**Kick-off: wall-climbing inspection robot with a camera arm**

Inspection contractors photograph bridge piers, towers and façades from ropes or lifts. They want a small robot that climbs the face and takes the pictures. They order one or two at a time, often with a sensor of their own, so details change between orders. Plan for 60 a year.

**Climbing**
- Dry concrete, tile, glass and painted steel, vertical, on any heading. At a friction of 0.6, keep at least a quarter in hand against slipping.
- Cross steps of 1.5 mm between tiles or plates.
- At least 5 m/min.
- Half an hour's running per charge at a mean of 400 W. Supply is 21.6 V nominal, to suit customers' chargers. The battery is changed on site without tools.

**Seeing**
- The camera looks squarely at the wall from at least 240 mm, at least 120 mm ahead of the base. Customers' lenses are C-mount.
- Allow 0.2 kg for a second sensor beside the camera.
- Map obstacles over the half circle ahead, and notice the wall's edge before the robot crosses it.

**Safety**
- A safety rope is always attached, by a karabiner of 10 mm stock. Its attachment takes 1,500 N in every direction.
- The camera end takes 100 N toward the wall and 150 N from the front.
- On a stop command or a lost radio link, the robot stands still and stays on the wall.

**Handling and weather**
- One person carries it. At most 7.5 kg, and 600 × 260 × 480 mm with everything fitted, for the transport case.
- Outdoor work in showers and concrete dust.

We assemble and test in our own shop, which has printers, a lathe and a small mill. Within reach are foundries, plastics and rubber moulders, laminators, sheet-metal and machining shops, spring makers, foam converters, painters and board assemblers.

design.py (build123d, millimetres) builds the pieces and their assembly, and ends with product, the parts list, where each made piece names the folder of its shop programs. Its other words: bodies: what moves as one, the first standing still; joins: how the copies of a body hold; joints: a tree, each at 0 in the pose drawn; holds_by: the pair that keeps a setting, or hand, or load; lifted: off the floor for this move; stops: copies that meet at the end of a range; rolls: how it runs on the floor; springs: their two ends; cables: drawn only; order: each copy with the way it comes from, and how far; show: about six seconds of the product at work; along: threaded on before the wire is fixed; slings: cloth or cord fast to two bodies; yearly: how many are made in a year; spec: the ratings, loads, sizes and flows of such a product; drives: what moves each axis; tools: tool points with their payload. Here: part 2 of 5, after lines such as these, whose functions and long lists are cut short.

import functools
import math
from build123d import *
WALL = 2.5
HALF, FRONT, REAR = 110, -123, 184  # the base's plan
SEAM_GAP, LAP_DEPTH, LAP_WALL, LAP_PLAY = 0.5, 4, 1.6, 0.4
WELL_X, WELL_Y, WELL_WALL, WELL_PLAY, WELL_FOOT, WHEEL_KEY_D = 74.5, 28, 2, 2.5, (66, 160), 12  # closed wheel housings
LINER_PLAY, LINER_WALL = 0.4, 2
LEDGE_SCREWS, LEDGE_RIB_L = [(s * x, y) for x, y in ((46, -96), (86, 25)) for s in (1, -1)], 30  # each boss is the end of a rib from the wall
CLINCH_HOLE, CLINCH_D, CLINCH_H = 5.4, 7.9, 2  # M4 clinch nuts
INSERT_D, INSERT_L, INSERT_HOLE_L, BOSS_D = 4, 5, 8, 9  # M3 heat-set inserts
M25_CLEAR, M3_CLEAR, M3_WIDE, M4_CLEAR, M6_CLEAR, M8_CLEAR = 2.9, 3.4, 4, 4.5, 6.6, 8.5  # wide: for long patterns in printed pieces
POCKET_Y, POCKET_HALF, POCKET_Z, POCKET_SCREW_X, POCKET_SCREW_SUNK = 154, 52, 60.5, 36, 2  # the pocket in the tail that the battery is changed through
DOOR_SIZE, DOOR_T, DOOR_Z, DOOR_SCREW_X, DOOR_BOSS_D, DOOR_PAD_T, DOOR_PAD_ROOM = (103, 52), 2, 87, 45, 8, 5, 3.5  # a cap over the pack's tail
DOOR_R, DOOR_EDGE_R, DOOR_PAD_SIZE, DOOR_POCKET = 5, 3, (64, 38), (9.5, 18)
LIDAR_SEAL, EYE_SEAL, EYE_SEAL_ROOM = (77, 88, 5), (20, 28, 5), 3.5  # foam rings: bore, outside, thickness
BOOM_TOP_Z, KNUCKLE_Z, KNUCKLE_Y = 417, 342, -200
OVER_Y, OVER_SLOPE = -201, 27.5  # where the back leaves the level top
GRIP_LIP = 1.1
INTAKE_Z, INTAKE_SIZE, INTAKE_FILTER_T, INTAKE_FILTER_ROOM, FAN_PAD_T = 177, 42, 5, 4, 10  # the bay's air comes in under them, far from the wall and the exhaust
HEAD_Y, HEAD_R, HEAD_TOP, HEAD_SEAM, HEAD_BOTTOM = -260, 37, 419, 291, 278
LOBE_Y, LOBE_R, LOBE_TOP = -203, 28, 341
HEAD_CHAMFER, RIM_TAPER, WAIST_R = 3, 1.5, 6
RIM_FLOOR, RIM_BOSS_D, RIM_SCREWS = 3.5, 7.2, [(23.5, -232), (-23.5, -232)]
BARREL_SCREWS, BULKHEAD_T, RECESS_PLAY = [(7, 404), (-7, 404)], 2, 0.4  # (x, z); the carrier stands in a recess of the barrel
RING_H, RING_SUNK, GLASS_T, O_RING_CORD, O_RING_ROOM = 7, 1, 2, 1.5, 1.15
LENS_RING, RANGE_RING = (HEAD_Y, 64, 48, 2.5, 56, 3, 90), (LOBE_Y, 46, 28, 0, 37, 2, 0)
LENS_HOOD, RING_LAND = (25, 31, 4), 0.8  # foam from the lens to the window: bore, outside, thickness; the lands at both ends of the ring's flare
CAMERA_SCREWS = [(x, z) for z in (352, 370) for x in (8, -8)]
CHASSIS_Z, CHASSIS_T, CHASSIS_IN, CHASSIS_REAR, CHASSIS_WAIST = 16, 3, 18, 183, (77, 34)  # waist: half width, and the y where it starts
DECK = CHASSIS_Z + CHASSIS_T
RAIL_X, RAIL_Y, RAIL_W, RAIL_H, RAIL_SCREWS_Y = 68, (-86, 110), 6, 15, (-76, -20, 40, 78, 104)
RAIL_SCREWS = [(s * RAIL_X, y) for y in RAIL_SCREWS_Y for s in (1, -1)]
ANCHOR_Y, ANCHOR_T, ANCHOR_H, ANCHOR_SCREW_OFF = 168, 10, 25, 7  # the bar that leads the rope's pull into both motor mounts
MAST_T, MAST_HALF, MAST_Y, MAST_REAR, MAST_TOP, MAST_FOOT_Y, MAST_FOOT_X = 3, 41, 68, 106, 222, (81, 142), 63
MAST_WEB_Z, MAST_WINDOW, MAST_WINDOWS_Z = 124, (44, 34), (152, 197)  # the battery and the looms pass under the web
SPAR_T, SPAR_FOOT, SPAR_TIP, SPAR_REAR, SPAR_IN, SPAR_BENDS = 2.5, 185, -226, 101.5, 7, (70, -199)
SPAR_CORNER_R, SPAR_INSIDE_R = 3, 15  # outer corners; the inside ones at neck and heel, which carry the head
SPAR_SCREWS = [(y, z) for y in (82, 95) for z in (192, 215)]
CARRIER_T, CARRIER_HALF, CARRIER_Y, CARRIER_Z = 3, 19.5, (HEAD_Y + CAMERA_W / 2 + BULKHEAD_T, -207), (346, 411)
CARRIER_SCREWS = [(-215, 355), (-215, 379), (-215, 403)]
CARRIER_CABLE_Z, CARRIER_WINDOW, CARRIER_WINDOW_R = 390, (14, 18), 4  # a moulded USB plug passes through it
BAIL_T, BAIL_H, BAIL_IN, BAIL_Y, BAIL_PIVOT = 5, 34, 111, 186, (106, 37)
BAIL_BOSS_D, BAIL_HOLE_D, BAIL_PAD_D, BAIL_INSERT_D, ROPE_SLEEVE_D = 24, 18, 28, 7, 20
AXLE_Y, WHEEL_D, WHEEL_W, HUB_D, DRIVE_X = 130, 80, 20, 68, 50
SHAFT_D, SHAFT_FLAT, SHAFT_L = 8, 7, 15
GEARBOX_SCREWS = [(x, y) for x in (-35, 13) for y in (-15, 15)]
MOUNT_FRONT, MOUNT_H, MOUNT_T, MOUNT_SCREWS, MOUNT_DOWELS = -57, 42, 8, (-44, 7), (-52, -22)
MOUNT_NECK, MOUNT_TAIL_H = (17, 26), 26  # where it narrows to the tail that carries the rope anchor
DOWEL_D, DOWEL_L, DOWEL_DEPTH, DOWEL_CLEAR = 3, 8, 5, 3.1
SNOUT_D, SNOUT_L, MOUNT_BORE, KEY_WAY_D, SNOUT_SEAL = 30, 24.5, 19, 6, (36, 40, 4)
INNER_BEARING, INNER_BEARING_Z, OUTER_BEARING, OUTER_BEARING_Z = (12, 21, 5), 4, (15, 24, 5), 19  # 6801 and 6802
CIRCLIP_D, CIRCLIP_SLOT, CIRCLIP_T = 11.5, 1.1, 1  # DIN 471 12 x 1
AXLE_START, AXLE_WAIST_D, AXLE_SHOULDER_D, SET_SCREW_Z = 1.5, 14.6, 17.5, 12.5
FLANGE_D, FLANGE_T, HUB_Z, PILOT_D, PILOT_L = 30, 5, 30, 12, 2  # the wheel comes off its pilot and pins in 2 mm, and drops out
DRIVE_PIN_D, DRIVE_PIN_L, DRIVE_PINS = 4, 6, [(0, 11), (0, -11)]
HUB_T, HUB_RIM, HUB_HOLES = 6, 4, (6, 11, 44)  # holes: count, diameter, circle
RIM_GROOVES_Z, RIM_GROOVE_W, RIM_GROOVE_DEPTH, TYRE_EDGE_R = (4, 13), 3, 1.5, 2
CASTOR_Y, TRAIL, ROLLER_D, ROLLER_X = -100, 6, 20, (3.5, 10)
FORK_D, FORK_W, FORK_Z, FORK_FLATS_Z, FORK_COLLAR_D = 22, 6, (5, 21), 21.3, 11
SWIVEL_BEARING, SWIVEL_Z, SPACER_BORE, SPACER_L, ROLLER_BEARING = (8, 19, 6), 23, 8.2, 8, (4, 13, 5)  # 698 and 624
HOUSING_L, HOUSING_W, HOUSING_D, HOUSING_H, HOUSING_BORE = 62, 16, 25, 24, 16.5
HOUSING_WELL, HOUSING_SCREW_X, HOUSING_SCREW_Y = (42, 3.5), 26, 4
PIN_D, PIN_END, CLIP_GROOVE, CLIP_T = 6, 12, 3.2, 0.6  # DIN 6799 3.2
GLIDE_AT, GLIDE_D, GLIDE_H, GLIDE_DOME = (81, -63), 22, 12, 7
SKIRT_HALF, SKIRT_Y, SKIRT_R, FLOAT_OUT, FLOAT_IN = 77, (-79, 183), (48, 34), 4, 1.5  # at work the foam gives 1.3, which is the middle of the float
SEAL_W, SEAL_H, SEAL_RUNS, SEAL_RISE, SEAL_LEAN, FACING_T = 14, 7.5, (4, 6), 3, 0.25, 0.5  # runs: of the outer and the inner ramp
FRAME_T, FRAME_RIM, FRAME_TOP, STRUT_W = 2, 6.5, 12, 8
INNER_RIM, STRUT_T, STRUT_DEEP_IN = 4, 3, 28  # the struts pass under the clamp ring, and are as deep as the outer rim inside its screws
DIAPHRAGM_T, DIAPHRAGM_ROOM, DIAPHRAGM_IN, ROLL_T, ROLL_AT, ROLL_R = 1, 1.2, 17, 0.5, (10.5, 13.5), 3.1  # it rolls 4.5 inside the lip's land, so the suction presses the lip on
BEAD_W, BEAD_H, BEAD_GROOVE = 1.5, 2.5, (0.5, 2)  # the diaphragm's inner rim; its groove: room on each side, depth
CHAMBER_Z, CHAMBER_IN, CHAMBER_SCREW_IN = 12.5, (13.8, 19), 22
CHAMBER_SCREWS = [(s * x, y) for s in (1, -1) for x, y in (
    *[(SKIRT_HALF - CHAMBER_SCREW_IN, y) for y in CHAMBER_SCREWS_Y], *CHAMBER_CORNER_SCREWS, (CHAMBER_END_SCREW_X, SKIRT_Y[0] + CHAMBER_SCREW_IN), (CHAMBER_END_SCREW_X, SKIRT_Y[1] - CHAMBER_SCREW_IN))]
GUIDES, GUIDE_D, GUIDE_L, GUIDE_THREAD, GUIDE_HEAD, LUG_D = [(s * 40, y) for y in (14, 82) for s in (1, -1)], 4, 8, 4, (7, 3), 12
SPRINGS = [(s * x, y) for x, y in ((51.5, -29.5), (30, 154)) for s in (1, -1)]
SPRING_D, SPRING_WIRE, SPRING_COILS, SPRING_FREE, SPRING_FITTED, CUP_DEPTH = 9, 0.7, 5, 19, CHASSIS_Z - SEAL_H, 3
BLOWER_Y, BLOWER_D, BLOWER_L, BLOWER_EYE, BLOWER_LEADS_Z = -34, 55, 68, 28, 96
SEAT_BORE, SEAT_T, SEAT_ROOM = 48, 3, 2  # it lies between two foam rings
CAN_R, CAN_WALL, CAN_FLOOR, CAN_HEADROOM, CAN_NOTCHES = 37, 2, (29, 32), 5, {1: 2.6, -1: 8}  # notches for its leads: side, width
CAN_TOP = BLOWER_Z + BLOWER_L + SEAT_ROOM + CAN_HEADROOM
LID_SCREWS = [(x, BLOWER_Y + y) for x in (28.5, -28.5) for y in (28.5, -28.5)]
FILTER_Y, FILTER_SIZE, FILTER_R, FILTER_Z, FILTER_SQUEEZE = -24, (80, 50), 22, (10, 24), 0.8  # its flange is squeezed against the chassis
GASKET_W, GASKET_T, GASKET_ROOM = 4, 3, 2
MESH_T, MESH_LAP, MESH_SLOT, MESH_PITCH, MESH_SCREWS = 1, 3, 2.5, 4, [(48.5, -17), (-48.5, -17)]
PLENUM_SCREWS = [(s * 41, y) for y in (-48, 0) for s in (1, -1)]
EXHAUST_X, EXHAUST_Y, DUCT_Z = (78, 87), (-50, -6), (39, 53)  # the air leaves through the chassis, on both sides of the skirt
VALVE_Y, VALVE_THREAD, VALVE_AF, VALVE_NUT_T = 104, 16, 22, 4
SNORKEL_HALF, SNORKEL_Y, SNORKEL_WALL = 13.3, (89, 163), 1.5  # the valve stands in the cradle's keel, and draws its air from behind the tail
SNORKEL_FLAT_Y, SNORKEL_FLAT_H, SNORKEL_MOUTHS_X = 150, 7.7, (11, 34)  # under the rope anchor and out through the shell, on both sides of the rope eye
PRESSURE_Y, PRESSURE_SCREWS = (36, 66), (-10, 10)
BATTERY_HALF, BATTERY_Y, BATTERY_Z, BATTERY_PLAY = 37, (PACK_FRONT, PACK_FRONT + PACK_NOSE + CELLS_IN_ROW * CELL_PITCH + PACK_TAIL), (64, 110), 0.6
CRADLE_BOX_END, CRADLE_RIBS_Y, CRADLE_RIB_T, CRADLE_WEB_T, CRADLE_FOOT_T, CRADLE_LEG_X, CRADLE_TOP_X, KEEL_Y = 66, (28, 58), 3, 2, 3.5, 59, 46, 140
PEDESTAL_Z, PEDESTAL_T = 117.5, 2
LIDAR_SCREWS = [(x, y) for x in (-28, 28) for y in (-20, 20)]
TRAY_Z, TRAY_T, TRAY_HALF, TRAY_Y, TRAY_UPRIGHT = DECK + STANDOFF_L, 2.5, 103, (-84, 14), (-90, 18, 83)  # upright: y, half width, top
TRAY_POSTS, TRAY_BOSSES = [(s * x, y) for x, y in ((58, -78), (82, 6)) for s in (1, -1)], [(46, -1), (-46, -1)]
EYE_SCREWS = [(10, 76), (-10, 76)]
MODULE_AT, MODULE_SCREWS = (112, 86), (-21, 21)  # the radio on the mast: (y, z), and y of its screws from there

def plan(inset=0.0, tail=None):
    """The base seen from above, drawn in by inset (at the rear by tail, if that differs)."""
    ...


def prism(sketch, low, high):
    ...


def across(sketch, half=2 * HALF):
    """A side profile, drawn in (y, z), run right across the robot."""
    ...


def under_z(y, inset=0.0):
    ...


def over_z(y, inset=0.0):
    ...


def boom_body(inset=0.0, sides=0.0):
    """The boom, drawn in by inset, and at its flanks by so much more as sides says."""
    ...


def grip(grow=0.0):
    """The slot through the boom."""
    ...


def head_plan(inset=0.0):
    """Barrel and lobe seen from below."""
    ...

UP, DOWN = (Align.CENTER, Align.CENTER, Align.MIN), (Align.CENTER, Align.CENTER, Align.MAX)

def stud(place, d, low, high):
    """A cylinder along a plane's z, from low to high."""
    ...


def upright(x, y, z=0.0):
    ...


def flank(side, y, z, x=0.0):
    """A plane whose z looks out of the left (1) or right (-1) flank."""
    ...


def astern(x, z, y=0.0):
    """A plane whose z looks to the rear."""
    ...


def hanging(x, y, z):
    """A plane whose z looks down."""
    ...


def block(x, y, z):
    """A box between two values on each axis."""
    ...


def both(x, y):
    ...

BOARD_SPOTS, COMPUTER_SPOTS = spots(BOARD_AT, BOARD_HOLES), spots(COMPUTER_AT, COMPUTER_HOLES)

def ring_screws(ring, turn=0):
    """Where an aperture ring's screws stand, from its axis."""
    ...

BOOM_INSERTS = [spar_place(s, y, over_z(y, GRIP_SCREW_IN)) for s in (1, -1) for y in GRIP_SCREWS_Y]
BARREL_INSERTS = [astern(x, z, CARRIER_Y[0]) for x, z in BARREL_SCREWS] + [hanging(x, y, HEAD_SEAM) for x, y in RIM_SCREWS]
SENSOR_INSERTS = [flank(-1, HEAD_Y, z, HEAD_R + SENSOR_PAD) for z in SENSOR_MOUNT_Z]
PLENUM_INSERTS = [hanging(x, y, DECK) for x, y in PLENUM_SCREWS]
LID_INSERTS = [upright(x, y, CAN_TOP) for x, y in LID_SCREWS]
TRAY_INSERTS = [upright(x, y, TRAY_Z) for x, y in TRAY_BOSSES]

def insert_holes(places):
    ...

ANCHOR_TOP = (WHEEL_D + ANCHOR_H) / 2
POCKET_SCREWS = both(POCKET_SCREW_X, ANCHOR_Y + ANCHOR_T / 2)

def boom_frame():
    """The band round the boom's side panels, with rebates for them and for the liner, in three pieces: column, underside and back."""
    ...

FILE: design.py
def make_boom_back():
    with BuildPart() as back:
        add(boom_frame()[2])
    return back.part


def make_boom_liner():
    with BuildPart() as liner:
        add(grip(LINER_WALL))
        add(boom_body(GRIP_LIP), mode=Mode.INTERSECT)
        add([stud(place, BOSS_D, -INSERT_HOLE_L, 0) for place in BOOM_INSERTS])
        add(grip(), mode=Mode.SUBTRACT)
        add([stud(place, INSERT_D, -INSERT_L - 1, 0) for place in BOOM_INSERTS], mode=Mode.SUBTRACT)
    return liner.part


def make_head_barrel():
    axis = upright(0, HEAD_Y)
    with BuildPart() as barrel:
        with BuildSketch(Plane.XY.offset(HEAD_SEAM)):
            add(head_plan())
        extrude(amount=HEAD_TOP - HEAD_SEAM)
        # the lobe ends lower than the barrel
        with BuildSketch(Plane.XY.offset(LOBE_TOP)):
            with Locations((0, LOBE_Y)):
                Rectangle(4 * LOBE_R, 4 * LOBE_R)
            with Locations((0, HEAD_Y)):
                Circle(HEAD_R, mode=Mode.SUBTRACT)
        extrude(amount=HEAD_TOP, mode=Mode.SUBTRACT)
        chamfer(barrel.edges().group_by(Axis.Z)[-1], HEAD_CHAMFER)
        with BuildSketch(Plane.XY.offset(LOBE_TOP - HEAD_CHAMFER)):
            with Locations((0, LOBE_Y)):
                Rectangle(4 * LOBE_R, 4 * LOBE_R)
            with Locations((0, HEAD_Y)):
                Circle(HEAD_R, mode=Mode.SUBTRACT)
        extrude(amount=HEAD_CHAMFER, mode=Mode.SUBTRACT)
        with BuildSketch(Plane.XY.offset(LOBE_TOP - HEAD_CHAMFER)):
            with Locations((0, (HEAD_Y + LOBE_Y) / 2)):
                SlotCenterToCenter(LOBE_Y - HEAD_Y, 2 * LOBE_R, rotation=90)
        extrude(amount=HEAD_CHAMFER, taper=35)
        add(prism(head_plan(WALL), HEAD_SEAM, LOBE_TOP - HEAD_CHAMFER - 1.5), mode=Mode.SUBTRACT)
        add(stud(axis, 2 * (HEAD_R - WALL), HEAD_SEAM, HEAD_TOP - HEAD_CHAMFER - 1), mode=Mode.SUBTRACT)
        # the carrier's recess; the camera's four screws clamp its bulkhead, and two more go into the block under the roof
        half, (low, high) = CARRIER_HALF + RECESS_PLAY, CARRIER_Z
        add(block((-half - WALL, half + WALL), (CARRIER_Y[0] - BULKHEAD_T, LOBE_Y), (low - RECESS_PLAY - WALL, HEAD_TOP - HEAD_CHAMFER)) & stud(axis, 2 * HEAD_R - WALL, HEAD_SEAM, HEAD_TOP))
        add(block((-12, 12), (CARRIER_Y[0] - 10, CARRIER_Y[0]), (BARREL_SCREWS[0][1] - 4.5, HEAD_TOP - 1)))
        add(block((-half, half), (CARRIER_Y[0], LOBE_Y), (low - RECESS_PLAY, high + RECESS_PLAY)), mode=Mode.SUBTRACT)
        with BuildSketch(astern(0, CARRIER_CABLE_Z, CARRIER_Y[0])):
            RectangleRounded(*(size + 3 for size in CARRIER_WINDOW), CARRIER_WINDOW_R + 1.5)
        extrude(amount=-10, mode=Mode.SUBTRACT)
        add([stud(astern(x, z, CARRIER_Y[0]), M3_CLEAR, -BULKHEAD_T, 0) for x, z in CAMERA_SCREWS], mode=Mode.SUBTRACT)
        add([stud(upright(x, y), RIM_BOSS_D, HEAD_SEAM, HEAD_SEAM + 11) for x, y in RIM_SCREWS])
        add([stud(place, BOSS_D, -INSERT_HOLE_L - 2, 0) for place in SENSOR_INSERTS])
        add(insert_holes(BARREL_INSERTS + SENSOR_INSERTS), mode=Mode.SUBTRACT)
    return barrel.part


def make_head_rim():
    floor, top = HEAD_BOTTOM + RIM_FLOOR, HEAD_SEAM - SEAM_GAP
    with BuildPart() as rim:
        for z, inset in ((HEAD_BOTTOM, RIM_TAPER), (top, 0)):
            with BuildSketch(Plane.XY.offset(z)):
                add(head_plan(inset))
        loft(ruled=True)
        add(prism(head_plan(WALL + LAP_PLAY), top, HEAD_SEAM + 3))  # the lap that enters the barrel
        add(prism(head_plan(WALL + LAP_PLAY + 1.2), floor, HEAD_SEAM + 3), mode=Mode.SUBTRACT)
        add([stud(upright(x, y), 10, top, HEAD_SEAM + 3) for x, y in RIM_SCREWS], mode=Mode.SUBTRACT)
        add([stud(upright(x, y), RIM_BOSS_D, floor, HEAD_SEAM) for x, y in RIM_SCREWS])
        add([stud(upright(x, y), M3_CLEAR, HEAD_BOTTOM, HEAD_SEAM) for x, y in RIM_SCREWS], mode=Mode.SUBTRACT)
        for ring in (LENS_RING, RANGE_RING):
            y, outside, window, *_ = ring
            add(stud(upright(0, y), outside + 0.4, HEAD_BOTTOM, HEAD_BOTTOM + RING_SUNK), mode=Mode.SUBTRACT)
            add(stud(upright(0, y), window - 4, HEAD_BOTTOM, floor), mode=Mode.SUBTRACT)
            add([stud(upright(u, y + v), M3_CLEAR, HEAD_BOTTOM, floor) for u, v in ring_screws(ring)], mode=Mode.SUBTRACT)
    return rim.part


DOOR_DEPTH = BATTERY_Y[1] - POCKET_Y + DOOR_T


def make_rear_panel():
    """The battery's door: a cap over the pack's tail. z = 0 is its rim."""
    half, high = BATTERY_HALF + BATTERY_PLAY, BATTERY_Z[1] - BATTERY_Z[0] + 2 * BATTERY_PLAY
    with BuildPart() as panel:
        with BuildSketch():
            RectangleRounded(*DOOR_SIZE, DOOR_R)
        extrude(amount=DOOR_DEPTH)
        fillet(panel.edges().group_by(Axis.Z)[-1], DOOR_EDGE_R)
        with BuildSketch():
            RectangleRounded(2 * half, high, 3)
            with GridLocations(2 * (half + DOOR_T) + DOOR_POCKET[0], DOOR_BOSS_D + DOOR_POCKET[1], 2, 2):
                RectangleRounded(*DOOR_POCKET, 3)
        extrude(amount=DOOR_DEPTH - DOOR_T, mode=Mode.SUBTRACT)
        add([stud(upright(x, y), M3_CLEAR, 0, DOOR_DEPTH) for x, y in both(DOOR_SCREW_X, 0)], mode=Mode.SUBTRACT)
    return panel.part


# Tapped holes: the mouth (z looks out of it), the thread, its length, and the drill's depth if the hole is blind

PITCH = {2.5: 0.45, 3: 0.5, 4: 0.7, 5: 0.8, 6: 1, 8: 1.25}
RING_TAP = (3, 4.65, 5.4)
AXLE_END, MOUNT_TAIL, STEM_TOP = HUB_Z + PILOT_L, ANCHOR_Y - AXLE_Y, SWIVEL_Z + 2 * SWIVEL_BEARING[2] + SPACER_L - 0.2
CRADLE_FEET = both(CRADLE_LEG_X, sum(CRADLE_RIBS_Y) / 2)
PRESSURE_SPOTS = [(0, y + dy) for y in PRESSURE_Y for dy in PRESSURE_SCREWS]
TAPS = {
    "Chassis": [(upright(x, y, DECK), 3, CHASSIS_T, None) for x, y in CHAMBER_SCREWS + GUIDES + SPRINGS + MESH_SCREWS + RAIL_SCREWS + PRESSURE_SPOTS + CRADLE_FEET + both(*WELL_FOOT)],
    "Mast": [(flank(-1, MODULE_AT[0] + dy, MODULE_AT[1], MAST_HALF), 3, MAST_T, None) for dy in MODULE_SCREWS],
    "Head carrier": [(flank(s, y, z, CARRIER_HALF), 3, CARRIER_T, None) for s in (1, -1) for y, z in CARRIER_SCREWS],
    "Board tray": [(upright(x, y, TRAY_Z + TRAY_T), d, TRAY_T, None) for d, places in ((3, BOARD_SPOTS), (2.5, COMPUTER_SPOTS)) for x, y in places],
    "Motor mount": [(Plane((x, s * MOUNT_H / 2, MOUNT_T / 2), z_dir=(0, s, 0)), 4, 8.2, 9.4) for x in MOUNT_SCREWS for s in (1, -1)]
    + [(Plane((MOUNT_TAIL, s * ANCHOR_SCREW_OFF, MOUNT_T / 2), z_dir=(1, 0, 0)), 4, 11.2, 12.4) for s in (1, -1)],
    "Rope anchor": [(astern(0, BAIL_PIVOT[1], ANCHOR_Y + ANCHOR_T), 8, ANCHOR_T, None)] + [(upright(x, y, ANCHOR_TOP), 3, 8, 9) for x, y in POCKET_SCREWS],
    "Axle": [(upright(0, 0, AXLE_END), 6, 10, 16), (Plane((AXLE_WAIST_D / 2, 0, SET_SCREW_Z), z_dir=(1, 0, 0)), 5, (AXLE_WAIST_D - SHAFT_D) / 2 + 1, None)],
    "Castor housing": [(hanging(s * HOUSING_SCREW_X, HOUSING_SCREW_Y, 0), 3, 6.5, 8) for s in (1, -1)],
    "Castor fork": [(upright(0, 0, STEM_TOP), 4, 8.2, 9.4)],
    "Corner glide": [(upright(0, 0, GLIDE_H), 4, 8.2, 9.4)],
    "Lens ring": [(upright(x, y, RING_H), *RING_TAP) for x, y in ring_screws(LENS_RING)],
    "Rangefinder ring": [(upright(x, y, RING_H), *RING_TAP) for x, y in ring_screws(RANGE_RING)],
}


def drilled(place, d, depth):
    """A blind hole that ends in the drill's point."""
    return stud(place, d, -depth, 0) + Solid.make_cone(0, d / 2, 0.3 * d, place.offset(-depth - 0.3 * d))


def tapped(name):
    """What drill and tap take out of that piece."""
    return [stud(place, d, -length, 0) + drilled(place, d - PITCH[d], depth) if depth else stud(place, d, -length, 0) for place, d, length, depth in TAPS[name]]


# Sheet metal

def bent(points, t, times=1):
    """The section of a strip, t thick, that lies to the left of these points and is bent with an inside radius of so many times t."""
    points = [Vector(p) for p in points]
    ways = [(b - a).normalized() for a, b in zip(points, points[1:])]
    left = [Vector(-w.Y, w.X) for w in (ways[0], *ways, ways[-1])]
    beside = [p + (a + b) * (t / (1 + a.dot(b))) for p, a, b in zip(points, left, left[1:])]
    with BuildSketch() as section:
        Polygon(*points, *reversed(beside), align=None)
        for p, q, a, b in zip(points[1:], beside[1:], ways, ways[1:]):
            inner, outer = (q, p) if a.cross(b).Z > 0 else (p, q)
            fillet(section.vertices().sort_by_distance(inner)[0], times * t)
            fillet(section.vertices().sort_by_distance(outer)[0], (times + 1) * t)
    return section.sketch


def lengthwise(sketch, front, rear):
    """A section, drawn in (x, z), run from front to rear."""
    return extrude(Plane.XZ.offset(-front) * sketch, amount=rear - front, dir=(0, 1, 0), mode=Mode.PRIVATE)


def rounded_polygon(points, radius):
    with BuildSketch() as outline:
        Polygon(*points, align=None)
        fillet(outline.vertices(), radius)
    return outline.sketch


def filter_plan(grow=0.0):
    """The filter's window in the chassis."""
    with BuildSketch() as outline:
        with Locations((0, FILTER_Y)):
            RectangleRounded(FILTER_SIZE[0] + 2 * grow, FILTER_SIZE[1] + 2 * grow, FILTER_R + grow)
    return outline.sketch


def make_chassis():
    waist, start = CHASSIS_WAIST
    with BuildPart() as chassis:
        with BuildSketch(Plane.XY.offset(CHASSIS_Z)):
            add(plan(CHASSIS_IN, REAR - CHASSIS_REAR))
            for s in (1, -1):
                add(rounded_polygon([(s * waist, start), (s * 2 * HALF, start), (s * 2 * HALF, 2 * REAR), (s * waist, 2 * REAR)], 3), mode=Mode.SUBTRACT)
            fillet([v for v in vertices() if v.Y > 0 and (v.Y > CHASSIS_REAR - 1 or abs(v.X) > HALF - CHASSIS_IN - 1)], 2)
            with Locations((0, CASTOR_Y)):
                Circle(20.5, mode=Mode.SUBTRACT)
            add(filter_plan(), mode=Mode.SUBTRACT)
            with Locations(*both(sum(EXHAUST_X) / 2, sum(EXHAUST_Y) / 2)):
                RectangleRounded(EXHAUST_X[1] - EXHAUST_X[0], EXHAUST_Y[1] - EXHAUST_Y[0], 2, mode=Mode.SUBTRACT)
            for d, places in CHASSIS_HOLES:
                with Locations(*places):
                    Circle(d / 2, mode=Mode.SUBTRACT)
        extrude(amount=CHASSIS_T, dir=(0, 0, 1))
        add(tapped("Chassis"), mode=Mode.SUBTRACT)
    return chassis.part


def make_chassis_rail():
    """Two of them keep the suction from bowing the chassis between castor and wheels."""
    with BuildPart() as rail:
        add(block((-RAIL_W / 2, RAIL_W / 2), RAIL_Y, (0, RAIL_H)))
        add([stud(upright(0, y), M3_CLEAR, 0, RAIL_H) for y in RAIL_SCREWS_Y], mode=Mode.SUBTRACT)
    return rail.part


MOUNT_MIDDLE = DRIVE_X + MOUNT_T / 2
MOUNT_BOLTS, MOUNT_PINS = ([p for x in row for p in both(MOUNT_MIDDLE, AXLE_Y + x)] for row in (MOUNT_SCREWS, MOUNT_DOWELS))
MAST_PINS = MOUNT_PINS[2:]
ANCHOR_BOLTS = [p for s in (1, -1) for p in both(MOUNT_MIDDLE, WHEEL_D / 2 + s * ANCHOR_SCREW_OFF)]  # (x, z)
CHASSIS_HOLES = [
    (M3_CLEAR, LEDGE_SCREWS + TRAY_POSTS + PLENUM_SCREWS + both(HOUSING_SCREW_X, CASTOR_Y + HOUSING_SCREW_Y) + [(0, y) for y in (KEEL_Y, *PRESSURE_Y)]),
    (M4_CLEAR, MOUNT_BOLTS + both(*GLIDE_AT)),
    (DOWEL_CLEAR, MOUNT_PINS),
    (VALVE_THREAD + 0.5, [(0, VALVE_Y)]),
]


def make_rope_anchor():
    half = DRIVE_X + MOUNT_T
    with BuildPart() as anchor:
        add(block((-half, half), (ANCHOR_Y, ANCHOR_Y + ANCHOR_T), (ANCHOR_TOP - ANCHOR_H, ANCHOR_TOP)))
        add([stud(astern(x, z, ANCHOR_Y), M4_CLEAR, 0, ANCHOR_T) for x, z in ANCHOR_BOLTS], mode=Mode.SUBTRACT)
        add(tapped("Rope anchor"), mode=Mode.SUBTRACT)
    return anchor.part


def make_mast():
    """The boom's foot: a channel that stands on both motor mounts."""
    t, foot, (front, rear) = MAST_T, DECK + MOUNT_H, MAST_FOOT_Y
    with BuildPart() as mast:
        with BuildSketch(Plane.XY.offset(foot + 2 * t)):
            add(bent([(-MAST_HALF, rear), (-MAST_HALF, MAST_Y), (MAST_HALF, MAST_Y), (MAST_HALF, rear)], t))
        extrude(amount=MAST_TOP - foot - 2 * t, dir=(0, 0, 1))
        add(across(rounded_polygon([(front, 0), (rear, 0), (rear, 102), (MAST_REAR, 134), (MAST_REAR, MAST_TOP), (0, MAST_TOP), (0, MAST_WEB_Z), (front, MAST_WEB_Z)], 4)), mode=Mode.INTERSECT)
        add(lengthwise(bent([(MAST_HALF - t, foot + 3 * t), (MAST_HALF - t, foot), (MAST_FOOT_X, foot)], t), front, rear))
        add(lengthwise(bent([(-MAST_FOOT_X, foot), (t - MAST_HALF, foot), (t - MAST_HALF, foot + 3 * t)], t), front, rear))
        with BuildSketch(Plane.XZ.offset(-MAST_Y)):
            with Locations(*[(0, z) for z in MAST_WINDOWS_Z]):
                RectangleRounded(*MAST_WINDOW, 12)
        extrude(amount=-t, mode=Mode.SUBTRACT)
        with BuildSketch(Plane.YZ):
            with Locations(*SPAR_SCREWS):
                Circle(CLINCH_HOLE / 2)
        extrude(amount=MAST_HALF, both=True, mode=Mode.SUBTRACT)
        add([stud(upright(x, y), d, foot, foot + t) for d, places in ((M4_CLEAR, MOUNT_BOLTS), (M3_CLEAR, MAST_PINS)) for x, y in places], mode=Mode.SUBTRACT)
        add(tapped("Mast"), mode=Mode.SUBTRACT)
    return mast.part


def make_left_spar():
    (knee, wrist), rear, top, jaw = SPAR_BENDS, SPAR_REAR, BOOM_TOP_Z - SPAR_IN, KNUCKLE_Z + SPAR_IN
    heel, chin = knee + 6, CARRIER_Y[1]
    corners = [(heel, SPAR_FOOT), (rear, SPAR_FOOT), (rear, over_z(rear, SPAR_IN)), (OVER_Y - 2, top), (SPAR_TIP, top), (SPAR_TIP, jaw), (chin, jaw)]
    insides = [(y, under_z(y, SPAR_IN)) for y in (chin, heel)]
    with BuildSketch() as side:
        Polygon(*corners, *insides, align=None)
        for places, radius in ((corners, SPAR_CORNER_R), (insides, SPAR_INSIDE_R)):
            fillet([side.vertices().sort_by_distance((*place, 0))[0] for place in places], radius)
    with BuildPart() as spar:
        with BuildSketch(Plane.XY.offset(SPAR_FOOT)):
            add(bent([(MAST_HALF, rear + 1), (MAST_HALF, knee), (CARRIER_HALF, wrist), (CARRIER_HALF, SPAR_TIP - 1)], SPAR_T))
        extrude(amount=top - SPAR_FOOT + 1, dir=(0, 0, 1))
        add(across(side.sketch), mode=Mode.INTERSECT)
        for d, places in ((M4_CLEAR, SPAR_SCREWS), (M3_CLEAR, CARRIER_SCREWS)):
            add([stud(flank(1, y, z), d, 0, HALF) for y, z in places], mode=Mode.SUBTRACT)
        add([stud(place, M3_CLEAR, -1, SPAR_T + 1) for place in BOOM_INSERTS[:2]], mode=Mode.SUBTRACT)
    return spar.part


def make_right_spar():
    with BuildPart() as spar:
        add(mirror(make_left_spar(), about=Plane.YZ, mode=Mode.PRIVATE))
    return spar.part


def make_head_carrier():
    (front, rear), (low, high) = CARRIER_Y, CARRIER_Z
    with BuildPart() as carrier:
        with BuildSketch(Plane.XY.offset(low)):
            add(bent([(-CARRIER_HALF, rear), (-CARRIER_HALF, front), (CARRIER_HALF, front), (CARRIER_HALF, rear)], CARRIER_T))
        extrude(amount=high - low, dir=(0, 0, 1))
        add([stud(astern(x, z), M3_CLEAR, front, front + CARRIER_T) for x, z in CAMERA_SCREWS + BARREL_SCREWS], mode=Mode.SUBTRACT)
        with BuildSketch(astern(0, CARRIER_CABLE_Z, front)):
            RectangleRounded(*CARRIER_WINDOW, CARRIER_WINDOW_R)
        extrude(amount=CARRIER_T, mode=Mode.SUBTRACT)
        add(tapped("Head carrier"), mode=Mode.SUBTRACT)
    return carrier.part

def make_board_tray():
    """A U round the blower; its upright carries the front camera."""
    (front, rear), (face, half, top) = TRAY_Y, TRAY_UPRIGHT
    with BuildPart() as tray:
        with BuildSketch(Plane.XY.offset(TRAY_Z)) as plate:
            with Locations((0, (front + rear) / 2)):
                RectangleRounded(2 * TRAY_HALF, rear - front, 4)
            with Locations((0, BLOWER_Y - CAN_R - 4)):
                RectangleRounded(2 * CAN_R + 3, 4 * CAN_R, 20, align=(Align.CENTER, Align.MIN), mode=Mode.SUBTRACT)
            chamfer(plate.vertices().group_by(Axis.Y)[-1].filter_by(lambda v: abs(v.X) < 2 * CAN_R), 4)  # it passes the cradle on its way in
            with Locations(*TRAY_POSTS, *TRAY_BOSSES):
                Circle(M3_CLEAR / 2, mode=Mode.SUBTRACT)
        extrude(amount=TRAY_T)
        add(across(bent([(face, top), (face, TRAY_Z), (front + 2, TRAY_Z)], TRAY_T), half))
        add([stud(astern(x, z), M3_CLEAR, face, face + TRAY_T) for x, z in EYE_SCREWS], mode=Mode.SUBTRACT)
        add(tapped("Board tray"), mode=Mode.SUBTRACT)
    return tray.part


def make_bail():
    """The bumper round the tail. It doesn't swing: two bosses clamp it to the shell, and the rope eye to the anchor."""
    (y, z), out, rear = BAIL_PIVOT, BAIL_IN + BAIL_T, BAIL_Y + BAIL_T
    with BuildPart() as bail:
        with BuildSketch(Plane.XY.offset(z - BAIL_H / 2)):
            add(bent([(out, y - BAIL_H), (out, rear), (-out, rear), (-out, y - BAIL_H)], BAIL_T, 1.5))
        extrude(amount=BAIL_H, dir=(0, 0, 1))
        with BuildSketch(Plane.YZ):
            with Locations((rear, z)):
                SlotCenterToCenter(2 * (rear - y), BAIL_H)
        extrude(amount=out, both=True, mode=Mode.INTERSECT)
        sink = (BAIL_BOSS_D - BAIL_HOLE_D) / 2
        add(stud(flank(1, y, z), BAIL_HOLE_D, -out, out), mode=Mode.SUBTRACT)
        add([Solid.make_cone(BAIL_HOLE_D / 2, BAIL_BOSS_D / 2, sink, flank(s, y, z, out - sink)) for s in (1, -1)], mode=Mode.SUBTRACT)
        add(stud(astern(0, z), M8_CLEAR, BAIL_Y, rear), mode=Mode.SUBTRACT)
    return bail.part


def make_lidar_pedestal():
    edge, (front, rear) = CRADLE_TOP_X + 5, CRADLE_RIBS_Y
    with BuildPart() as pedestal:
        with BuildSketch():
            add(rounded_polygon([(edge, front - 8), (edge, rear + 5), (-edge, rear + 5), (-edge, front - 8), (-36, -30), (36, -30)], 5))
            with Locations(*LIDAR_SCREWS, *[p for y in CRADLE_RIBS_Y for p in both(CRADLE_TOP_X, y)]):
                Circle(M3_CLEAR / 2, mode=Mode.SUBTRACT)
        extrude(amount=PEDESTAL_T)
    return pedestal.part


def make_inlet_mesh():
    """It presses the filter's flange to the chassis, and keeps gravel off the pleats."""
    width, depth = FILTER_SIZE
    with BuildPart() as mesh:
        with BuildSketch():
            add(filter_plan(MESH_LAP))
            with Locations((0, MESH_SCREWS[0][1])):
                SlotCenterToCenter(2 * MESH_SCREWS[0][0], 8)
            for k in range(-8, 9):
                x = k * MESH_PITCH
                shorter = FILTER_R - math.sqrt(FILTER_R ** 2 - max(abs(x) + FILTER_R - width / 2, 0) ** 2)
                with Locations((x, FILTER_Y)):
                    SlotOverall(round(depth - 2 - 2 * shorter), MESH_SLOT, rotation=90, mode=Mode.SUBTRACT)
            with Locations(*MESH_SCREWS):
                Circle(M3_CLEAR / 2, mode=Mode.SUBTRACT)
        extrude(amount=MESH_T)
    return mesh.part


# Wheel drives

def turned(points):
    """A profile of (radius, z), ready to be revolved about z."""
    return Plane.XZ * Face(Wire.make_polygon(points))


INNER_SEAT, OUTER_SEAT, SWIVEL_SEAT = INNER_BEARING[1] - 0.01, OUTER_BEARING[1] - 0.01, SWIVEL_BEARING[1] - 0.01  # M7: the outer rings are pressed
INNER_SHOULDER, OUTER_END = INNER_BEARING_Z + INNER_BEARING[2], OUTER_BEARING_Z + OUTER_BEARING[2]
MOUNT_DOWEL_HOLES = [Plane((x, s * MOUNT_H / 2, MOUNT_T / 2), z_dir=(0, s, 0)) for x in MOUNT_DOWELS for s in (1, -1)]


def mount_outline():
    edge = [(MOUNT_FRONT, MOUNT_H / 2), (MOUNT_NECK[0], MOUNT_H / 2), (MOUNT_NECK[1], MOUNT_TAIL_H / 2), (MOUNT_TAIL, MOUNT_TAIL_H / 2)]
    with BuildSketch() as outline:
        Polygon(*[(x, -y) for x, y in edge], *reversed(edge), align=None)
        corners = outline.vertices().group_by(Axis.X)
        fillet(corners[2], 10)
        fillet(corners[0] + corners[1] + corners[3], 2)
    return outline.sketch


def make_motor_mount():
    inner, outer, bore = INNER_SEAT / 2, OUTER_SEAT / 2, MOUNT_BORE / 2
    with BuildPart() as mount:
        with BuildSketch():
            add(mount_outline())
            with Locations(*GEARBOX_SCREWS):
                Circle(M4_CLEAR / 2, mode=Mode.SUBTRACT)
        extrude(amount=MOUNT_T)
        Cylinder(SNOUT_D / 2, SNOUT_L, align=UP)
        revolve(turned([(0, 0), (inner + 0.3, 0), (inner, 0.3), (inner, INNER_SHOULDER), (bore, INNER_SHOULDER), (bore, OUTER_BEARING_Z), (outer, OUTER_BEARING_Z),
                        (outer, SNOUT_L - 0.3), (outer + 0.3, SNOUT_L), (0, SNOUT_L)]), Axis.Z, mode=Mode.SUBTRACT)
        add(stud(Plane((0, 0, SET_SCREW_Z), z_dir=(1, 0, 0)), KEY_WAY_D, 0, SNOUT_D), mode=Mode.SUBTRACT)  # the key's way to the set screw
        add([drilled(place, DOWEL_D, DOWEL_DEPTH + 0.5) for place in MOUNT_DOWEL_HOLES], mode=Mode.SUBTRACT)
        add(tapped("Motor mount"), mode=Mode.SUBTRACT)
    return mount.part


def make_snout_seal():
    """It grips the snout and shuts the slot in the wheel housing."""
    width, height, thickness = SNOUT_SEAL
    with BuildPart() as seal:
        with BuildSketch():
            RectangleRounded(width, height, 2)
            Circle(SNOUT_D / 2 - 0.5, mode=Mode.SUBTRACT)
        extrude(amount=thickness)
    return seal.part


SOCKET_BORE, SOCKET_END, PILOT_R = SHAFT_D + 0.03, SHAFT_L + 0.7, PILOT_D / 2 - 0.02
AXLE_PROFILE = [(INNER_BEARING[0] / 2 - 0.3, AXLE_START), (INNER_BEARING[0] / 2, AXLE_START + 0.3), (INNER_BEARING[0] / 2, INNER_SHOULDER), (AXLE_WAIST_D / 2, INNER_SHOULDER),
                (AXLE_WAIST_D / 2, OUTER_BEARING_Z - 0.7), (OUTER_BEARING[0] / 2, OUTER_BEARING_Z), (OUTER_BEARING[0] / 2, OUTER_END), (AXLE_SHOULDER_D / 2, OUTER_END),
                (AXLE_SHOULDER_D / 2, HUB_Z - FLANGE_T), (FLANGE_D / 2, HUB_Z - FLANGE_T), (FLANGE_D / 2, HUB_Z), (PILOT_R, HUB_Z), (PILOT_R, AXLE_END - 0.3), (PILOT_R - 0.3, AXLE_END)]


def make_axle():
    bore = SOCKET_BORE / 2
    with BuildPart() as axle:
        revolve(turned([(0, SOCKET_END + 2.84), (3.9, SOCKET_END + 0.5), (3.9, SOCKET_END), (bore, SOCKET_END), (bore, AXLE_START + 0.4), (bore + 0.4, AXLE_START), *AXLE_PROFILE, (0, AXLE_END)]), Axis.Z)
        with BuildSketch(Plane.XY.offset(INNER_BEARING_Z)):
            Circle(INNER_BEARING[0])
            Circle(CIRCLIP_D / 2, mode=Mode.SUBTRACT)
        extrude(amount=-CIRCLIP_SLOT, mode=Mode.SUBTRACT)
        add([stud(upright(x, y), DRIVE_PIN_D, HUB_Z - FLANGE_T, HUB_Z) for x, y in DRIVE_PINS], mode=Mode.SUBTRACT)
        add(tapped("Axle"), mode=Mode.SUBTRACT)
    return axle.part


HUB_RECESS = [(PILOT_D / 2 + 0.3, 0), (PILOT_D / 2, 0.3), (PILOT_D / 2, PILOT_L + 0.3), (M6_CLEAR / 2, PILOT_L + 0.3)]
HUB_PIN_HOLE = DRIVE_PIN_D + 0.1


def rim_profile():
    """The hub's outside, with the grooves that key the tyre."""
    rim, root = HUB_D / 2, HUB_D / 2 - RIM_GROOVE_DEPTH
    return [(rim, 0), *[p for z in RIM_GROOVES_Z for p in ((rim, z), (root, z), (root, z + RIM_GROOVE_W), (rim, z + RIM_GROOVE_W))], (rim, WHEEL_W)]


def make_wheel_hub():
    """z = 0 lies on the axle's flange. The rim is knurled, left bare by the anodiser, and primed for the rubber."""
    inside = HUB_D / 2 - HUB_RIM
    with BuildPart() as hub:
        revolve(turned([*rim_profile(), (inside, WHEEL_W), (inside, HUB_T), (M6_CLEAR / 2, HUB_T), *reversed(HUB_RECESS)]), Axis.Z)
        with BuildSketch():
            with Locations(*DRIVE_PINS):
                Circle(HUB_PIN_HOLE / 2)
            with PolarLocations(HUB_HOLES[2] / 2, HUB_HOLES[0]):
                Circle(HUB_HOLES[1] / 2)
        extrude(amount=HUB_T, mode=Mode.SUBTRACT)
    return hub.part


def make_tyre():
    with BuildPart() as tyre:
        revolve(turned([*rim_profile(), (WHEEL_D / 2, WHEEL_W), (WHEEL_D / 2, 0)]), Axis.Z)
        fillet(tyre.edges().filter_by(GeomType.CIRCLE).group_by(SortBy.RADIUS)[-1], TYRE_EDGE_R)
    return tyre.part


# Castor and glides

SWIVEL_LEVELS = (SWIVEL_Z, SWIVEL_Z + SWIVEL_BEARING[2] + SPACER_L)
HOUSING_SHOULDERS = (SWIVEL_LEVELS[0] + SWIVEL_BEARING[2] - DECK, SWIVEL_LEVELS[1] - DECK)


def housing_outline():
    with BuildSketch() as outline:
        RectangleRounded(HOUSING_L, HOUSING_W, 3)
        Circle(HOUSING_D / 2)
        fillet(outline.vertices().filter_by(lambda v: abs(v.X) < HOUSING_D / 2 and abs(v.Y) > 1), 6)
    return outline.sketch


def make_castor_housing():
    seat, bore, (low, high) = SWIVEL_SEAT / 2, HOUSING_BORE / 2, HOUSING_SHOULDERS
    with BuildPart() as housing:
        extrude(housing_outline(), amount=HOUSING_H)
        Box(HOUSING_WELL[0], HOUSING_D, HOUSING_WELL[1], align=UP, mode=Mode.SUBTRACT)  # the rollers swing in here
        revolve(turned([(0, 0), (seat + 0.3, 0), (seat + 0.3, HOUSING_WELL[1]), (seat, HOUSING_WELL[1] + 0.3), (seat, low), (bore, low), (bore, high), (seat, high),
                        (seat, HOUSING_H - 0.3), (seat + 0.3, HOUSING_H), (0, HOUSING_H)]), Axis.Z, mode=Mode.SUBTRACT)
        add(tapped("Castor housing"), mode=Mode.SUBTRACT)
    return housing.part


def make_swivel_spacer():
    with BuildPart() as spacer:
        Cylinder(FORK_COLLAR_D / 2, SPACER_L, align=UP)
        Cylinder(SPACER_BORE / 2, SPACER_L, align=UP, mode=Mode.SUBTRACT)
    return spacer.part


FORK_PROFILE = [(FORK_D / 2, FORK_Z[0]), (FORK_D / 2, FORK_Z[1]), (FORK_COLLAR_D / 2, FORK_Z[1]), (FORK_COLLAR_D / 2, SWIVEL_Z), (SWIVEL_BEARING[0] / 2, SWIVEL_Z), (SWIVEL_BEARING[0] / 2, STEM_TOP - 0.3), (SWIVEL_BEARING[0] / 2 - 0.3, STEM_TOP)]


def make_castor_fork():
    """A stem with a tongue that stands between the two rollers."""
    with BuildPart() as fork:
        revolve(turned([(0, FORK_Z[0]), *FORK_PROFILE, (0, STEM_TOP)]), Axis.Z)
        add([block((s * FORK_W / 2, s * FORK_D), (-FORK_D, FORK_D), (0, FORK_FLATS_Z)) for s in (1, -1)], mode=Mode.SUBTRACT)
        add(stud(flank(1, -TRAIL, ROLLER_D / 2), PIN_D, -FORK_D, FORK_D), mode=Mode.SUBTRACT)
        add(tapped("Castor fork"), mode=Mode.SUBTRACT)
    return fork.part


PIN_MIDDLE, ROLLER_SEAT = PIN_D + 0.03, ROLLER_BEARING[1] - 0.09  # both are pressed; the roller is also shut in between its bearing and the fork
PIN_SHOULDER, PIN_GROOVE = ROLLER_X[1] - ROLLER_BEARING[2], (ROLLER_X[1], ROLLER_X[1] + CLIP_T + 0.1)


def make_castor_pin():
    middle, journal = PIN_MIDDLE / 2, ROLLER_BEARING[0] / 2
    half = [(middle, PIN_SHOULDER - 0.3), (middle - 0.3, PIN_SHOULDER), (journal, PIN_SHOULDER), (journal, PIN_GROOVE[0]), (CLIP_GROOVE / 2, PIN_GROOVE[0]), (CLIP_GROOVE / 2, PIN_GROOVE[1]), (journal, PIN_GROOVE[1]),
            (journal, PIN_END - 0.3), (journal - 0.3, PIN_END), (0, PIN_END)]
    with BuildPart() as pin:
        revolve(turned([(r, -z) for r, z in reversed(half)] + half), Axis.Z)
    return pin.part


def make_castor_roller():
    width, seat = ROLLER_X[1] - ROLLER_X[0], ROLLER_SEAT / 2
    step = width - ROLLER_BEARING[2]
    with BuildPart() as roller:
        revolve(turned([(seat - 1, 0), (ROLLER_D / 2 - 1, 0), (ROLLER_D / 2, 1), (ROLLER_D / 2, width - 1), (ROLLER_D / 2 - 1, width), (seat + 0.3, width), (seat, width - 0.3), (seat, step), (seat - 1, step)]), Axis.Z)
    return roller.part


def make_corner_glide():
    with BuildPart() as glide:
        Cylinder(GLIDE_D / 2, GLIDE_H, align=UP)
        fillet(glide.edges().sort_by(Axis.Z)[0], GLIDE_DOME)
        add(tapped("Corner glide"), mode=Mode.SUBTRACT)
    return glide.part


BOSS_THREAD, BOSS_SHANK, BOSS_RELIEF, BOSS_L, BOSS_RECESS = 6, 4.5, 2, 13.3, (17, 0.5)
BOSS_PINS, BOSS_DOT = (2.5, 2.5, 10), (2, 0.8)  # diameter, depth, apart
BOSS_HEAD_R, BOSS_SHANK_R, BOSS_ROOT_R = BAIL_BOSS_D / 2 - 0.3, BAIL_HOLE_D / 2 - 0.15, 2.3
BOSS_PROFILE = [(BOSS_HEAD_R, 0), (BOSS_HEAD_R, -0.3), (BOSS_SHANK_R, BOSS_SHANK_R - BOSS_HEAD_R - 0.3), (BOSS_SHANK_R, -BOSS_SHANK), (BOSS_ROOT_R, -BOSS_SHANK),
                (BOSS_ROOT_R, -BOSS_SHANK - BOSS_RELIEF), (BOSS_THREAD / 2, -BOSS_SHANK - BOSS_RELIEF), (BOSS_THREAD / 2, 0.7 - BOSS_L), (BOSS_ROOT_R, -BOSS_L)]


def make_bail_boss():
    """A flush screw for a pin spanner; z = 0 is its face. It clamps bail, shell and fender together."""
    with BuildPart() as boss:
        revolve(turned([(0, 0), *BOSS_PROFILE, (0, -BOSS_L)]), Axis.Z)
        Cylinder(BOSS_RECESS[0] / 2, BOSS_RECESS[1], align=DOWN, mode=Mode.SUBTRACT)
        add([drilled(upright(0, s * BOSS_PINS[2] / 2), *BOSS_PINS[:2]) for s in (1, -1)], mode=Mode.SUBTRACT)
        add(drilled(Plane.XY, *BOSS_DOT), mode=Mode.SUBTRACT)
    return boss.part


# Suction: chamber, floating skirt and blower

def skirt_plan(inset=0.0):
    with BuildSketch() as outline:
        with Locations((0, sum(SKIRT_Y) / 2)):
            Rectangle(2 * (SKIRT_HALF - inset), SKIRT_Y[1] - SKIRT_Y[0] - 2 * inset)
        fillet(outline.vertices().group_by(Axis.Y)[0], SKIRT_R[0] - inset)
        fillet(outline.vertices().group_by(Axis.Y)[-1], SKIRT_R[1] - inset)
    return outline.sketch


def skirt_band(outer, inner):
    with BuildSketch() as band:
        add(skirt_plan(outer))
        add(skirt_plan(inner), mode=Mode.SUBTRACT)
    return band.sketch


def round_the_skirt(section):
    """A section, drawn in (inset, z), swept once round the skirt."""
    path = skirt_plan().face().outer_wire()
    with BuildPart() as ring:
        with BuildSketch(Plane(path @ 0, x_dir=Vector(0, 0, 1).cross(path % 0), z_dir=path % 0)):
            add(section)
        sweep(path=path)
    return ring.part


def chamber_plan():
    with BuildSketch() as outline:
        add(skirt_band(*CHAMBER_IN))
        with Locations(*CHAMBER_SCREWS):
            Circle(BOSS_D / 2)
            Circle(M3_CLEAR / 2, mode=Mode.SUBTRACT)
    return outline.sketch


def make_chamber():
    """The aluminium ring that clamps the diaphragm's bead to the chassis, which is the chamber's roof. It bows 0.03 between screws, of 0.5 squeeze."""
    with BuildPart() as chamber:
        with BuildSketch(Plane.XY.offset(CHAMBER_Z)):
            add(chamber_plan())
        extrude(amount=CHASSIS_Z - CHAMBER_Z)
        room, depth = BEAD_GROOVE
        add(prism(skirt_band(0, DIAPHRAGM_IN), CHASSIS_Z - DIAPHRAGM_ROOM, CHASSIS_Z), mode=Mode.SUBTRACT)
        add(prism(skirt_band(DIAPHRAGM_IN - BEAD_W - room, DIAPHRAGM_IN + room), CHASSIS_Z - depth, CHASSIS_Z), mode=Mode.SUBTRACT)
    return chamber.part


def diaphragm_underside():
    """Its section's lower edge: outer rim, roll and inner flange."""
    (x, z), flange = ROLL_AT, CHASSIS_Z - DIAPHRAGM_T
    with BuildLine() as edge:
        Polyline((0, FRAME_TOP), (FRAME_RIM, FRAME_TOP), (FRAME_RIM, z), (x - ROLL_R, z))
        ThreePointArc((x - ROLL_R, z), (x, z - ROLL_R), (x + ROLL_R, z))
        Polyline((x + ROLL_R, z), (x + ROLL_R, flange), (DIAPHRAGM_IN, flange))
    return edge.wire()


def make_chamber_seal():
    """A rolling diaphragm from the floating frame to the chassis: nothing rubs. Of 40 Shore A, it takes about 5 N to draw right out. Its bead is drawn unsqueezed."""
    (x, z), radius = ROLL_AT, ROLL_R - ROLL_T
    with BuildSketch() as section:
        with BuildLine():
            add(diaphragm_underside())
            Polyline((0, FRAME_TOP), (0, z + ROLL_T), (x - radius, z + ROLL_T), (x - radius, z))
            ThreePointArc((x - radius, z), (x, z - radius), (x + radius, z))
            Polyline((x + radius, z), (x + radius, CHASSIS_Z), (DIAPHRAGM_IN, CHASSIS_Z), (DIAPHRAGM_IN, CHASSIS_Z - DIAPHRAGM_T))
        make_face()
        with Locations((DIAPHRAGM_IN, CHASSIS_Z)):
            Rectangle(BEAD_W, BEAD_H, align=Align.MAX)
    with BuildPart() as seal:
        add(round_the_skirt(section.sketch))
    return seal.part


def make_skirt_frame():
    guide_head, rear_strut = CHASSIS_Z - GUIDE_L, GUIDES[-1][1]
    (front_x, front_y), (rear_x, _) = SPRINGS[::2]
    with BuildSketch() as bracing:
        add(skirt_band(SEAL_W, SEAL_W + INNER_RIM))  # an inner rim: the springs would twist the band
        with Locations(*[(0, y) for _, y in GUIDES[::2]]):
            Rectangle(2 * (SKIRT_HALF - SEAL_W), STRUT_W)  # struts: the suction would draw the long sides in
        # the front cups stand on arms, the rear cups on beams from the rear strut to the rim
        with Locations(*both((front_x + SKIRT_HALF - SEAL_W) / 2, front_y)):
            Rectangle(SKIRT_HALF - SEAL_W - front_x, LUG_D)
        with Locations(*both(rear_x, rear_strut)):
            Rectangle(STRUT_W, SKIRT_Y[1] - SEAL_W - rear_strut, align=(Align.CENTER, Align.MIN))
        add(skirt_plan(SEAL_W), mode=Mode.INTERSECT)  # the diaphragm rolls between the two rims
    with BuildPart() as frame:
        with BuildSketch(Plane.XY.offset(SEAL_H)):
            add(skirt_band(0, SEAL_W))
        extrude(amount=FRAME_T)
        add(prism(bracing.sketch, SEAL_H, SEAL_H + STRUT_T))
        add(prism(bracing.sketch & skirt_plan(STRUT_DEEP_IN), SEAL_H, FRAME_TOP))
        add(prism(skirt_band(0, FRAME_RIM), SEAL_H, FRAME_TOP))
        # lugs that slide on the guide screws, between their heads and the chassis
        add([stud(upright(x, y), LUG_D, SEAL_H, CHASSIS_Z - FLOAT_IN) for x, y in GUIDES])
        add([stud(upright(x, y), d, 0, top) for x, y in GUIDES for d, top in ((GUIDE_HEAD[0] + 1, guide_head + FLOAT_OUT), (GUIDE_D + 0.6, CHASSIS_Z))], mode=Mode.SUBTRACT)
        # cups for the springs
        add([stud(upright(x, y), LUG_D, SEAL_H - FRAME_T, SEAL_H + CUP_DEPTH) for x, y in SPRINGS])
        add([stud(upright(x, y), SPRING_D + 0.6, SEAL_H, CHASSIS_Z) for x, y in SPRINGS], mode=Mode.SUBTRACT)
    return frame.part


def seal_section(inset=0.0):
    """The skirt's lip: a narrow land between two ramps, so that it climbs an edge from either side."""
    edges = []
    for run in SEAL_RUNS:
        slope = math.atan2(SEAL_RISE, run)
        edges.append([(inset, SEAL_H), (SEAL_LEAN + inset, SEAL_RISE + inset * math.tan(math.pi / 4 - slope / 2)), (SEAL_LEAN + run + inset * math.tan(slope / 2), inset)])
    with BuildSketch() as section:
        Polygon(*edges[0], *[(SEAL_W - x, z) for x, z in reversed(edges[1])], align=None)
    return section.sketch


def make_skirt_seal():
    """Very soft closed-cell sponge, 15 kPa at a quarter's squeeze: it is the foam that follows the wall, not the frame."""
    with BuildPart() as seal:
        add(round_the_skirt(seal_section(FACING_T)))
    return seal.part


def make_skirt_facing():
    """A slippery polyethylene knit on an airtight polyurethane film, which stretches 60% both ways; the rear corners ask 35%.
    It wraps the foam up to the frame on both sides, and has no edge that the wall could peel."""
    with BuildPart() as facing:
        add(round_the_skirt(seal_section() - seal_section(FACING_T)))
    return facing.part


def make_skirt_spring():
    with BuildPart() as spring:
        Cylinder(SPRING_D / 2, SPRING_FITTED, align=UP)
        Cylinder(SPRING_D / 2 - SPRING_WIRE, SPRING_FITTED, align=UP, mode=Mode.SUBTRACT)
    return spring.part


def ducts(wall):
    """From the can, over both rails and down to the slots in the chassis."""
    inner, outer, low, high = EXHAUST_X[0] - wall, EXHAUST_X[1] + wall, DUCT_Z[0] - wall, DUCT_Z[1] + wall
    half = [(inner, low), (inner, DECK), (outer, DECK), (outer, high)]
    with BuildSketch() as section:
        Polygon(*half, *[(-x, z) for x, z in reversed(half)], align=None)
        fillet(section.vertices().group_by(Axis.Y)[-1], 10 + wall)
    return lengthwise(section.sketch, EXHAUST_Y[0] - wall, EXHAUST_Y[1] + wall)


def notch(side, low, play=0.0):
    """The way of the blower's leads through the can's wall."""
    half = CAN_NOTCHES[side] / 2 - play
    return block((side * (CAN_R - CAN_WALL - 0.5), side * CAN_R), (BLOWER_Y - half, BLOWER_Y + half), (low, CAN_TOP))


def make_blower_housing():
    """The air comes up through filter, plenum and blower, cooling its motor, and goes down round it into the ducts."""
    axis, (roof, floor) = upright(0, BLOWER_Y), CAN_FLOOR
    with BuildPart() as housing:
        add(prism(filter_plan(GASKET_W + WALL), DECK, floor))
        add(stud(axis, 2 * CAN_R, roof, CAN_TOP))
        add(ducts(CAN_WALL))
        add([stud(place, BOSS_D, DECK - floor, 0) for place in PLENUM_INSERTS])
        add([stud(place, BOSS_D, -INSERT_HOLE_L - 2, 0) for place in LID_INSERTS + TRAY_INSERTS])
        add([prism(filter_plan(), DECK, roof), prism(filter_plan(GASKET_W), DECK, DECK + GASKET_ROOM)], mode=Mode.SUBTRACT)
        add([stud(axis, BLOWER_EYE, roof, floor), stud(axis, 2 * (CAN_R - CAN_WALL), floor, CAN_TOP), ducts(0)], mode=Mode.SUBTRACT)
        add([notch(s, BLOWER_LEADS_Z - 2) for s in CAN_NOTCHES], mode=Mode.SUBTRACT)
        # ribs centre the blower
        with BuildSketch(axis.offset(floor)):
            with PolarLocations(BLOWER_D / 2 + 0.3, 4, 45):
                Rectangle(CAN_R - BLOWER_D / 2 - 1, CAN_WALL, align=(Align.MIN, Align.CENTER))
        extrude(amount=BLOWER_L)
        add(insert_holes(PLENUM_INSERTS + LID_INSERTS + TRAY_INSERTS), mode=Mode.SUBTRACT)
    return housing.part


def make_blower_lid():
    with BuildPart() as lid:
        with BuildSketch(Plane.XY.offset(CAN_TOP)):
            with Locations((0, BLOWER_Y)):
                Circle(CAN_R)
            with Locations(*LID_SCREWS):
                Circle(BOSS_D / 2 + 0.5)
                Circle(M3_CLEAR / 2, mode=Mode.SUBTRACT)
        extrude(amount=WALL)
        # ribs press the blower onto its seat, and tongues shut the notches over its leads
        with BuildSketch(upright(0, BLOWER_Y, CAN_TOP)):
            with PolarLocations(BLOWER_EYE / 2, 8, 22.5):
                Rectangle(CAN_R - CAN_WALL - BLOWER_EYE / 2 - 0.4, WALL, align=(Align.MIN, Align.CENTER))
        extrude(amount=-CAN_HEADROOM)
        add([notch(s, BLOWER_LEADS_Z + 2, 0.3) for s in CAN_NOTCHES])
    return lid.part


def foam_ring(bore, outside, thickness):
    with BuildPart() as ring:
        with BuildSketch():
            Circle(outside / 2)
            Circle(bore / 2, mode=Mode.SUBTRACT)
        extrude(amount=thickness)
    return ring.part


# Foam seals are drawn unsqueezed; each is pressed by about a third

def make_blower_seat():
    return foam_ring(SEAT_BORE, BLOWER_D, SEAT_T)


def make_lidar_seal():
    return foam_ring(*LIDAR_SEAL)


def make_camera_seal():
    return foam_ring(*EYE_SEAL)


def make_duct_gasket():
    """Between the chassis and the blower's plenum."""
    with BuildPart() as gasket:
        with BuildSketch():
            add(filter_plan(GASKET_W))
            add(filter_plan(), mode=Mode.SUBTRACT)
        extrude(amount=GASKET_T)
    return gasket.part


def make_door_seal():
    """On the door's rim, round the pack."""
    with BuildPart() as seal:
        with BuildSketch():
            RectangleRounded(*DOOR_SIZE, DOOR_R)
            RectangleRounded(2 * BATTERY_HALF + BATTERY_PLAY, BATTERY_Z[1] - BATTERY_Z[0] + BATTERY_PLAY, 3, mode=Mode.SUBTRACT)
            with Locations(*both(DOOR_SCREW_X, 0)):
                Circle(DOOR_BOSS_D / 2, mode=Mode.SUBTRACT)
        extrude(amount=DOOR_PAD_T)
    return seal.part


def make_battery_pad():
    """In the door: it presses the pack into its dock."""
    with BuildPart() as pad:
        with BuildSketch():
            RectangleRounded(*DOOR_PAD_SIZE, 3)
        extrude(amount=DOOR_PAD_T)
    return pad.part


def make_lens_hood():
    """Black foam from the lens to the window: the ring light neither shines into the lens nor lights the glass before it."""
    return foam_ring(*LENS_HOOD)


def make_intake_filter():
    """Open-cell foam, 45 pores to the inch."""
    with BuildPart() as pad:
        with BuildSketch():
            RectangleRounded(INTAKE_SIZE, INTAKE_SIZE, 2)
        extrude(amount=INTAKE_FILTER_T)
    return pad.part


# Battery cradle, aperture rings and boards

def snorkel(inset):
    """Its outside, or drawn in by its wall the way of the air. The chassis closes it below."""
    half, top, (inner, outer) = SNORKEL_HALF - inset, DECK + SNORKEL_FLAT_H - inset, SNORKEL_MOUTHS_X
    keel = block((-half, half), (SNORKEL_Y[0] + inset, SNORKEL_Y[1] - inset), (DECK, POCKET_Z - WALL - 1 - inset))
    flat = block((inset - outer, outer - inset), (SNORKEL_FLAT_Y + inset, ANCHOR_Y + ANCHOR_T - inset), (DECK, top))
    return keel + flat + [block((s * (inner + inset), s * (outer - inset)), (ANCHOR_Y, REAR), (DECK, top)) for s in (1, -1)]
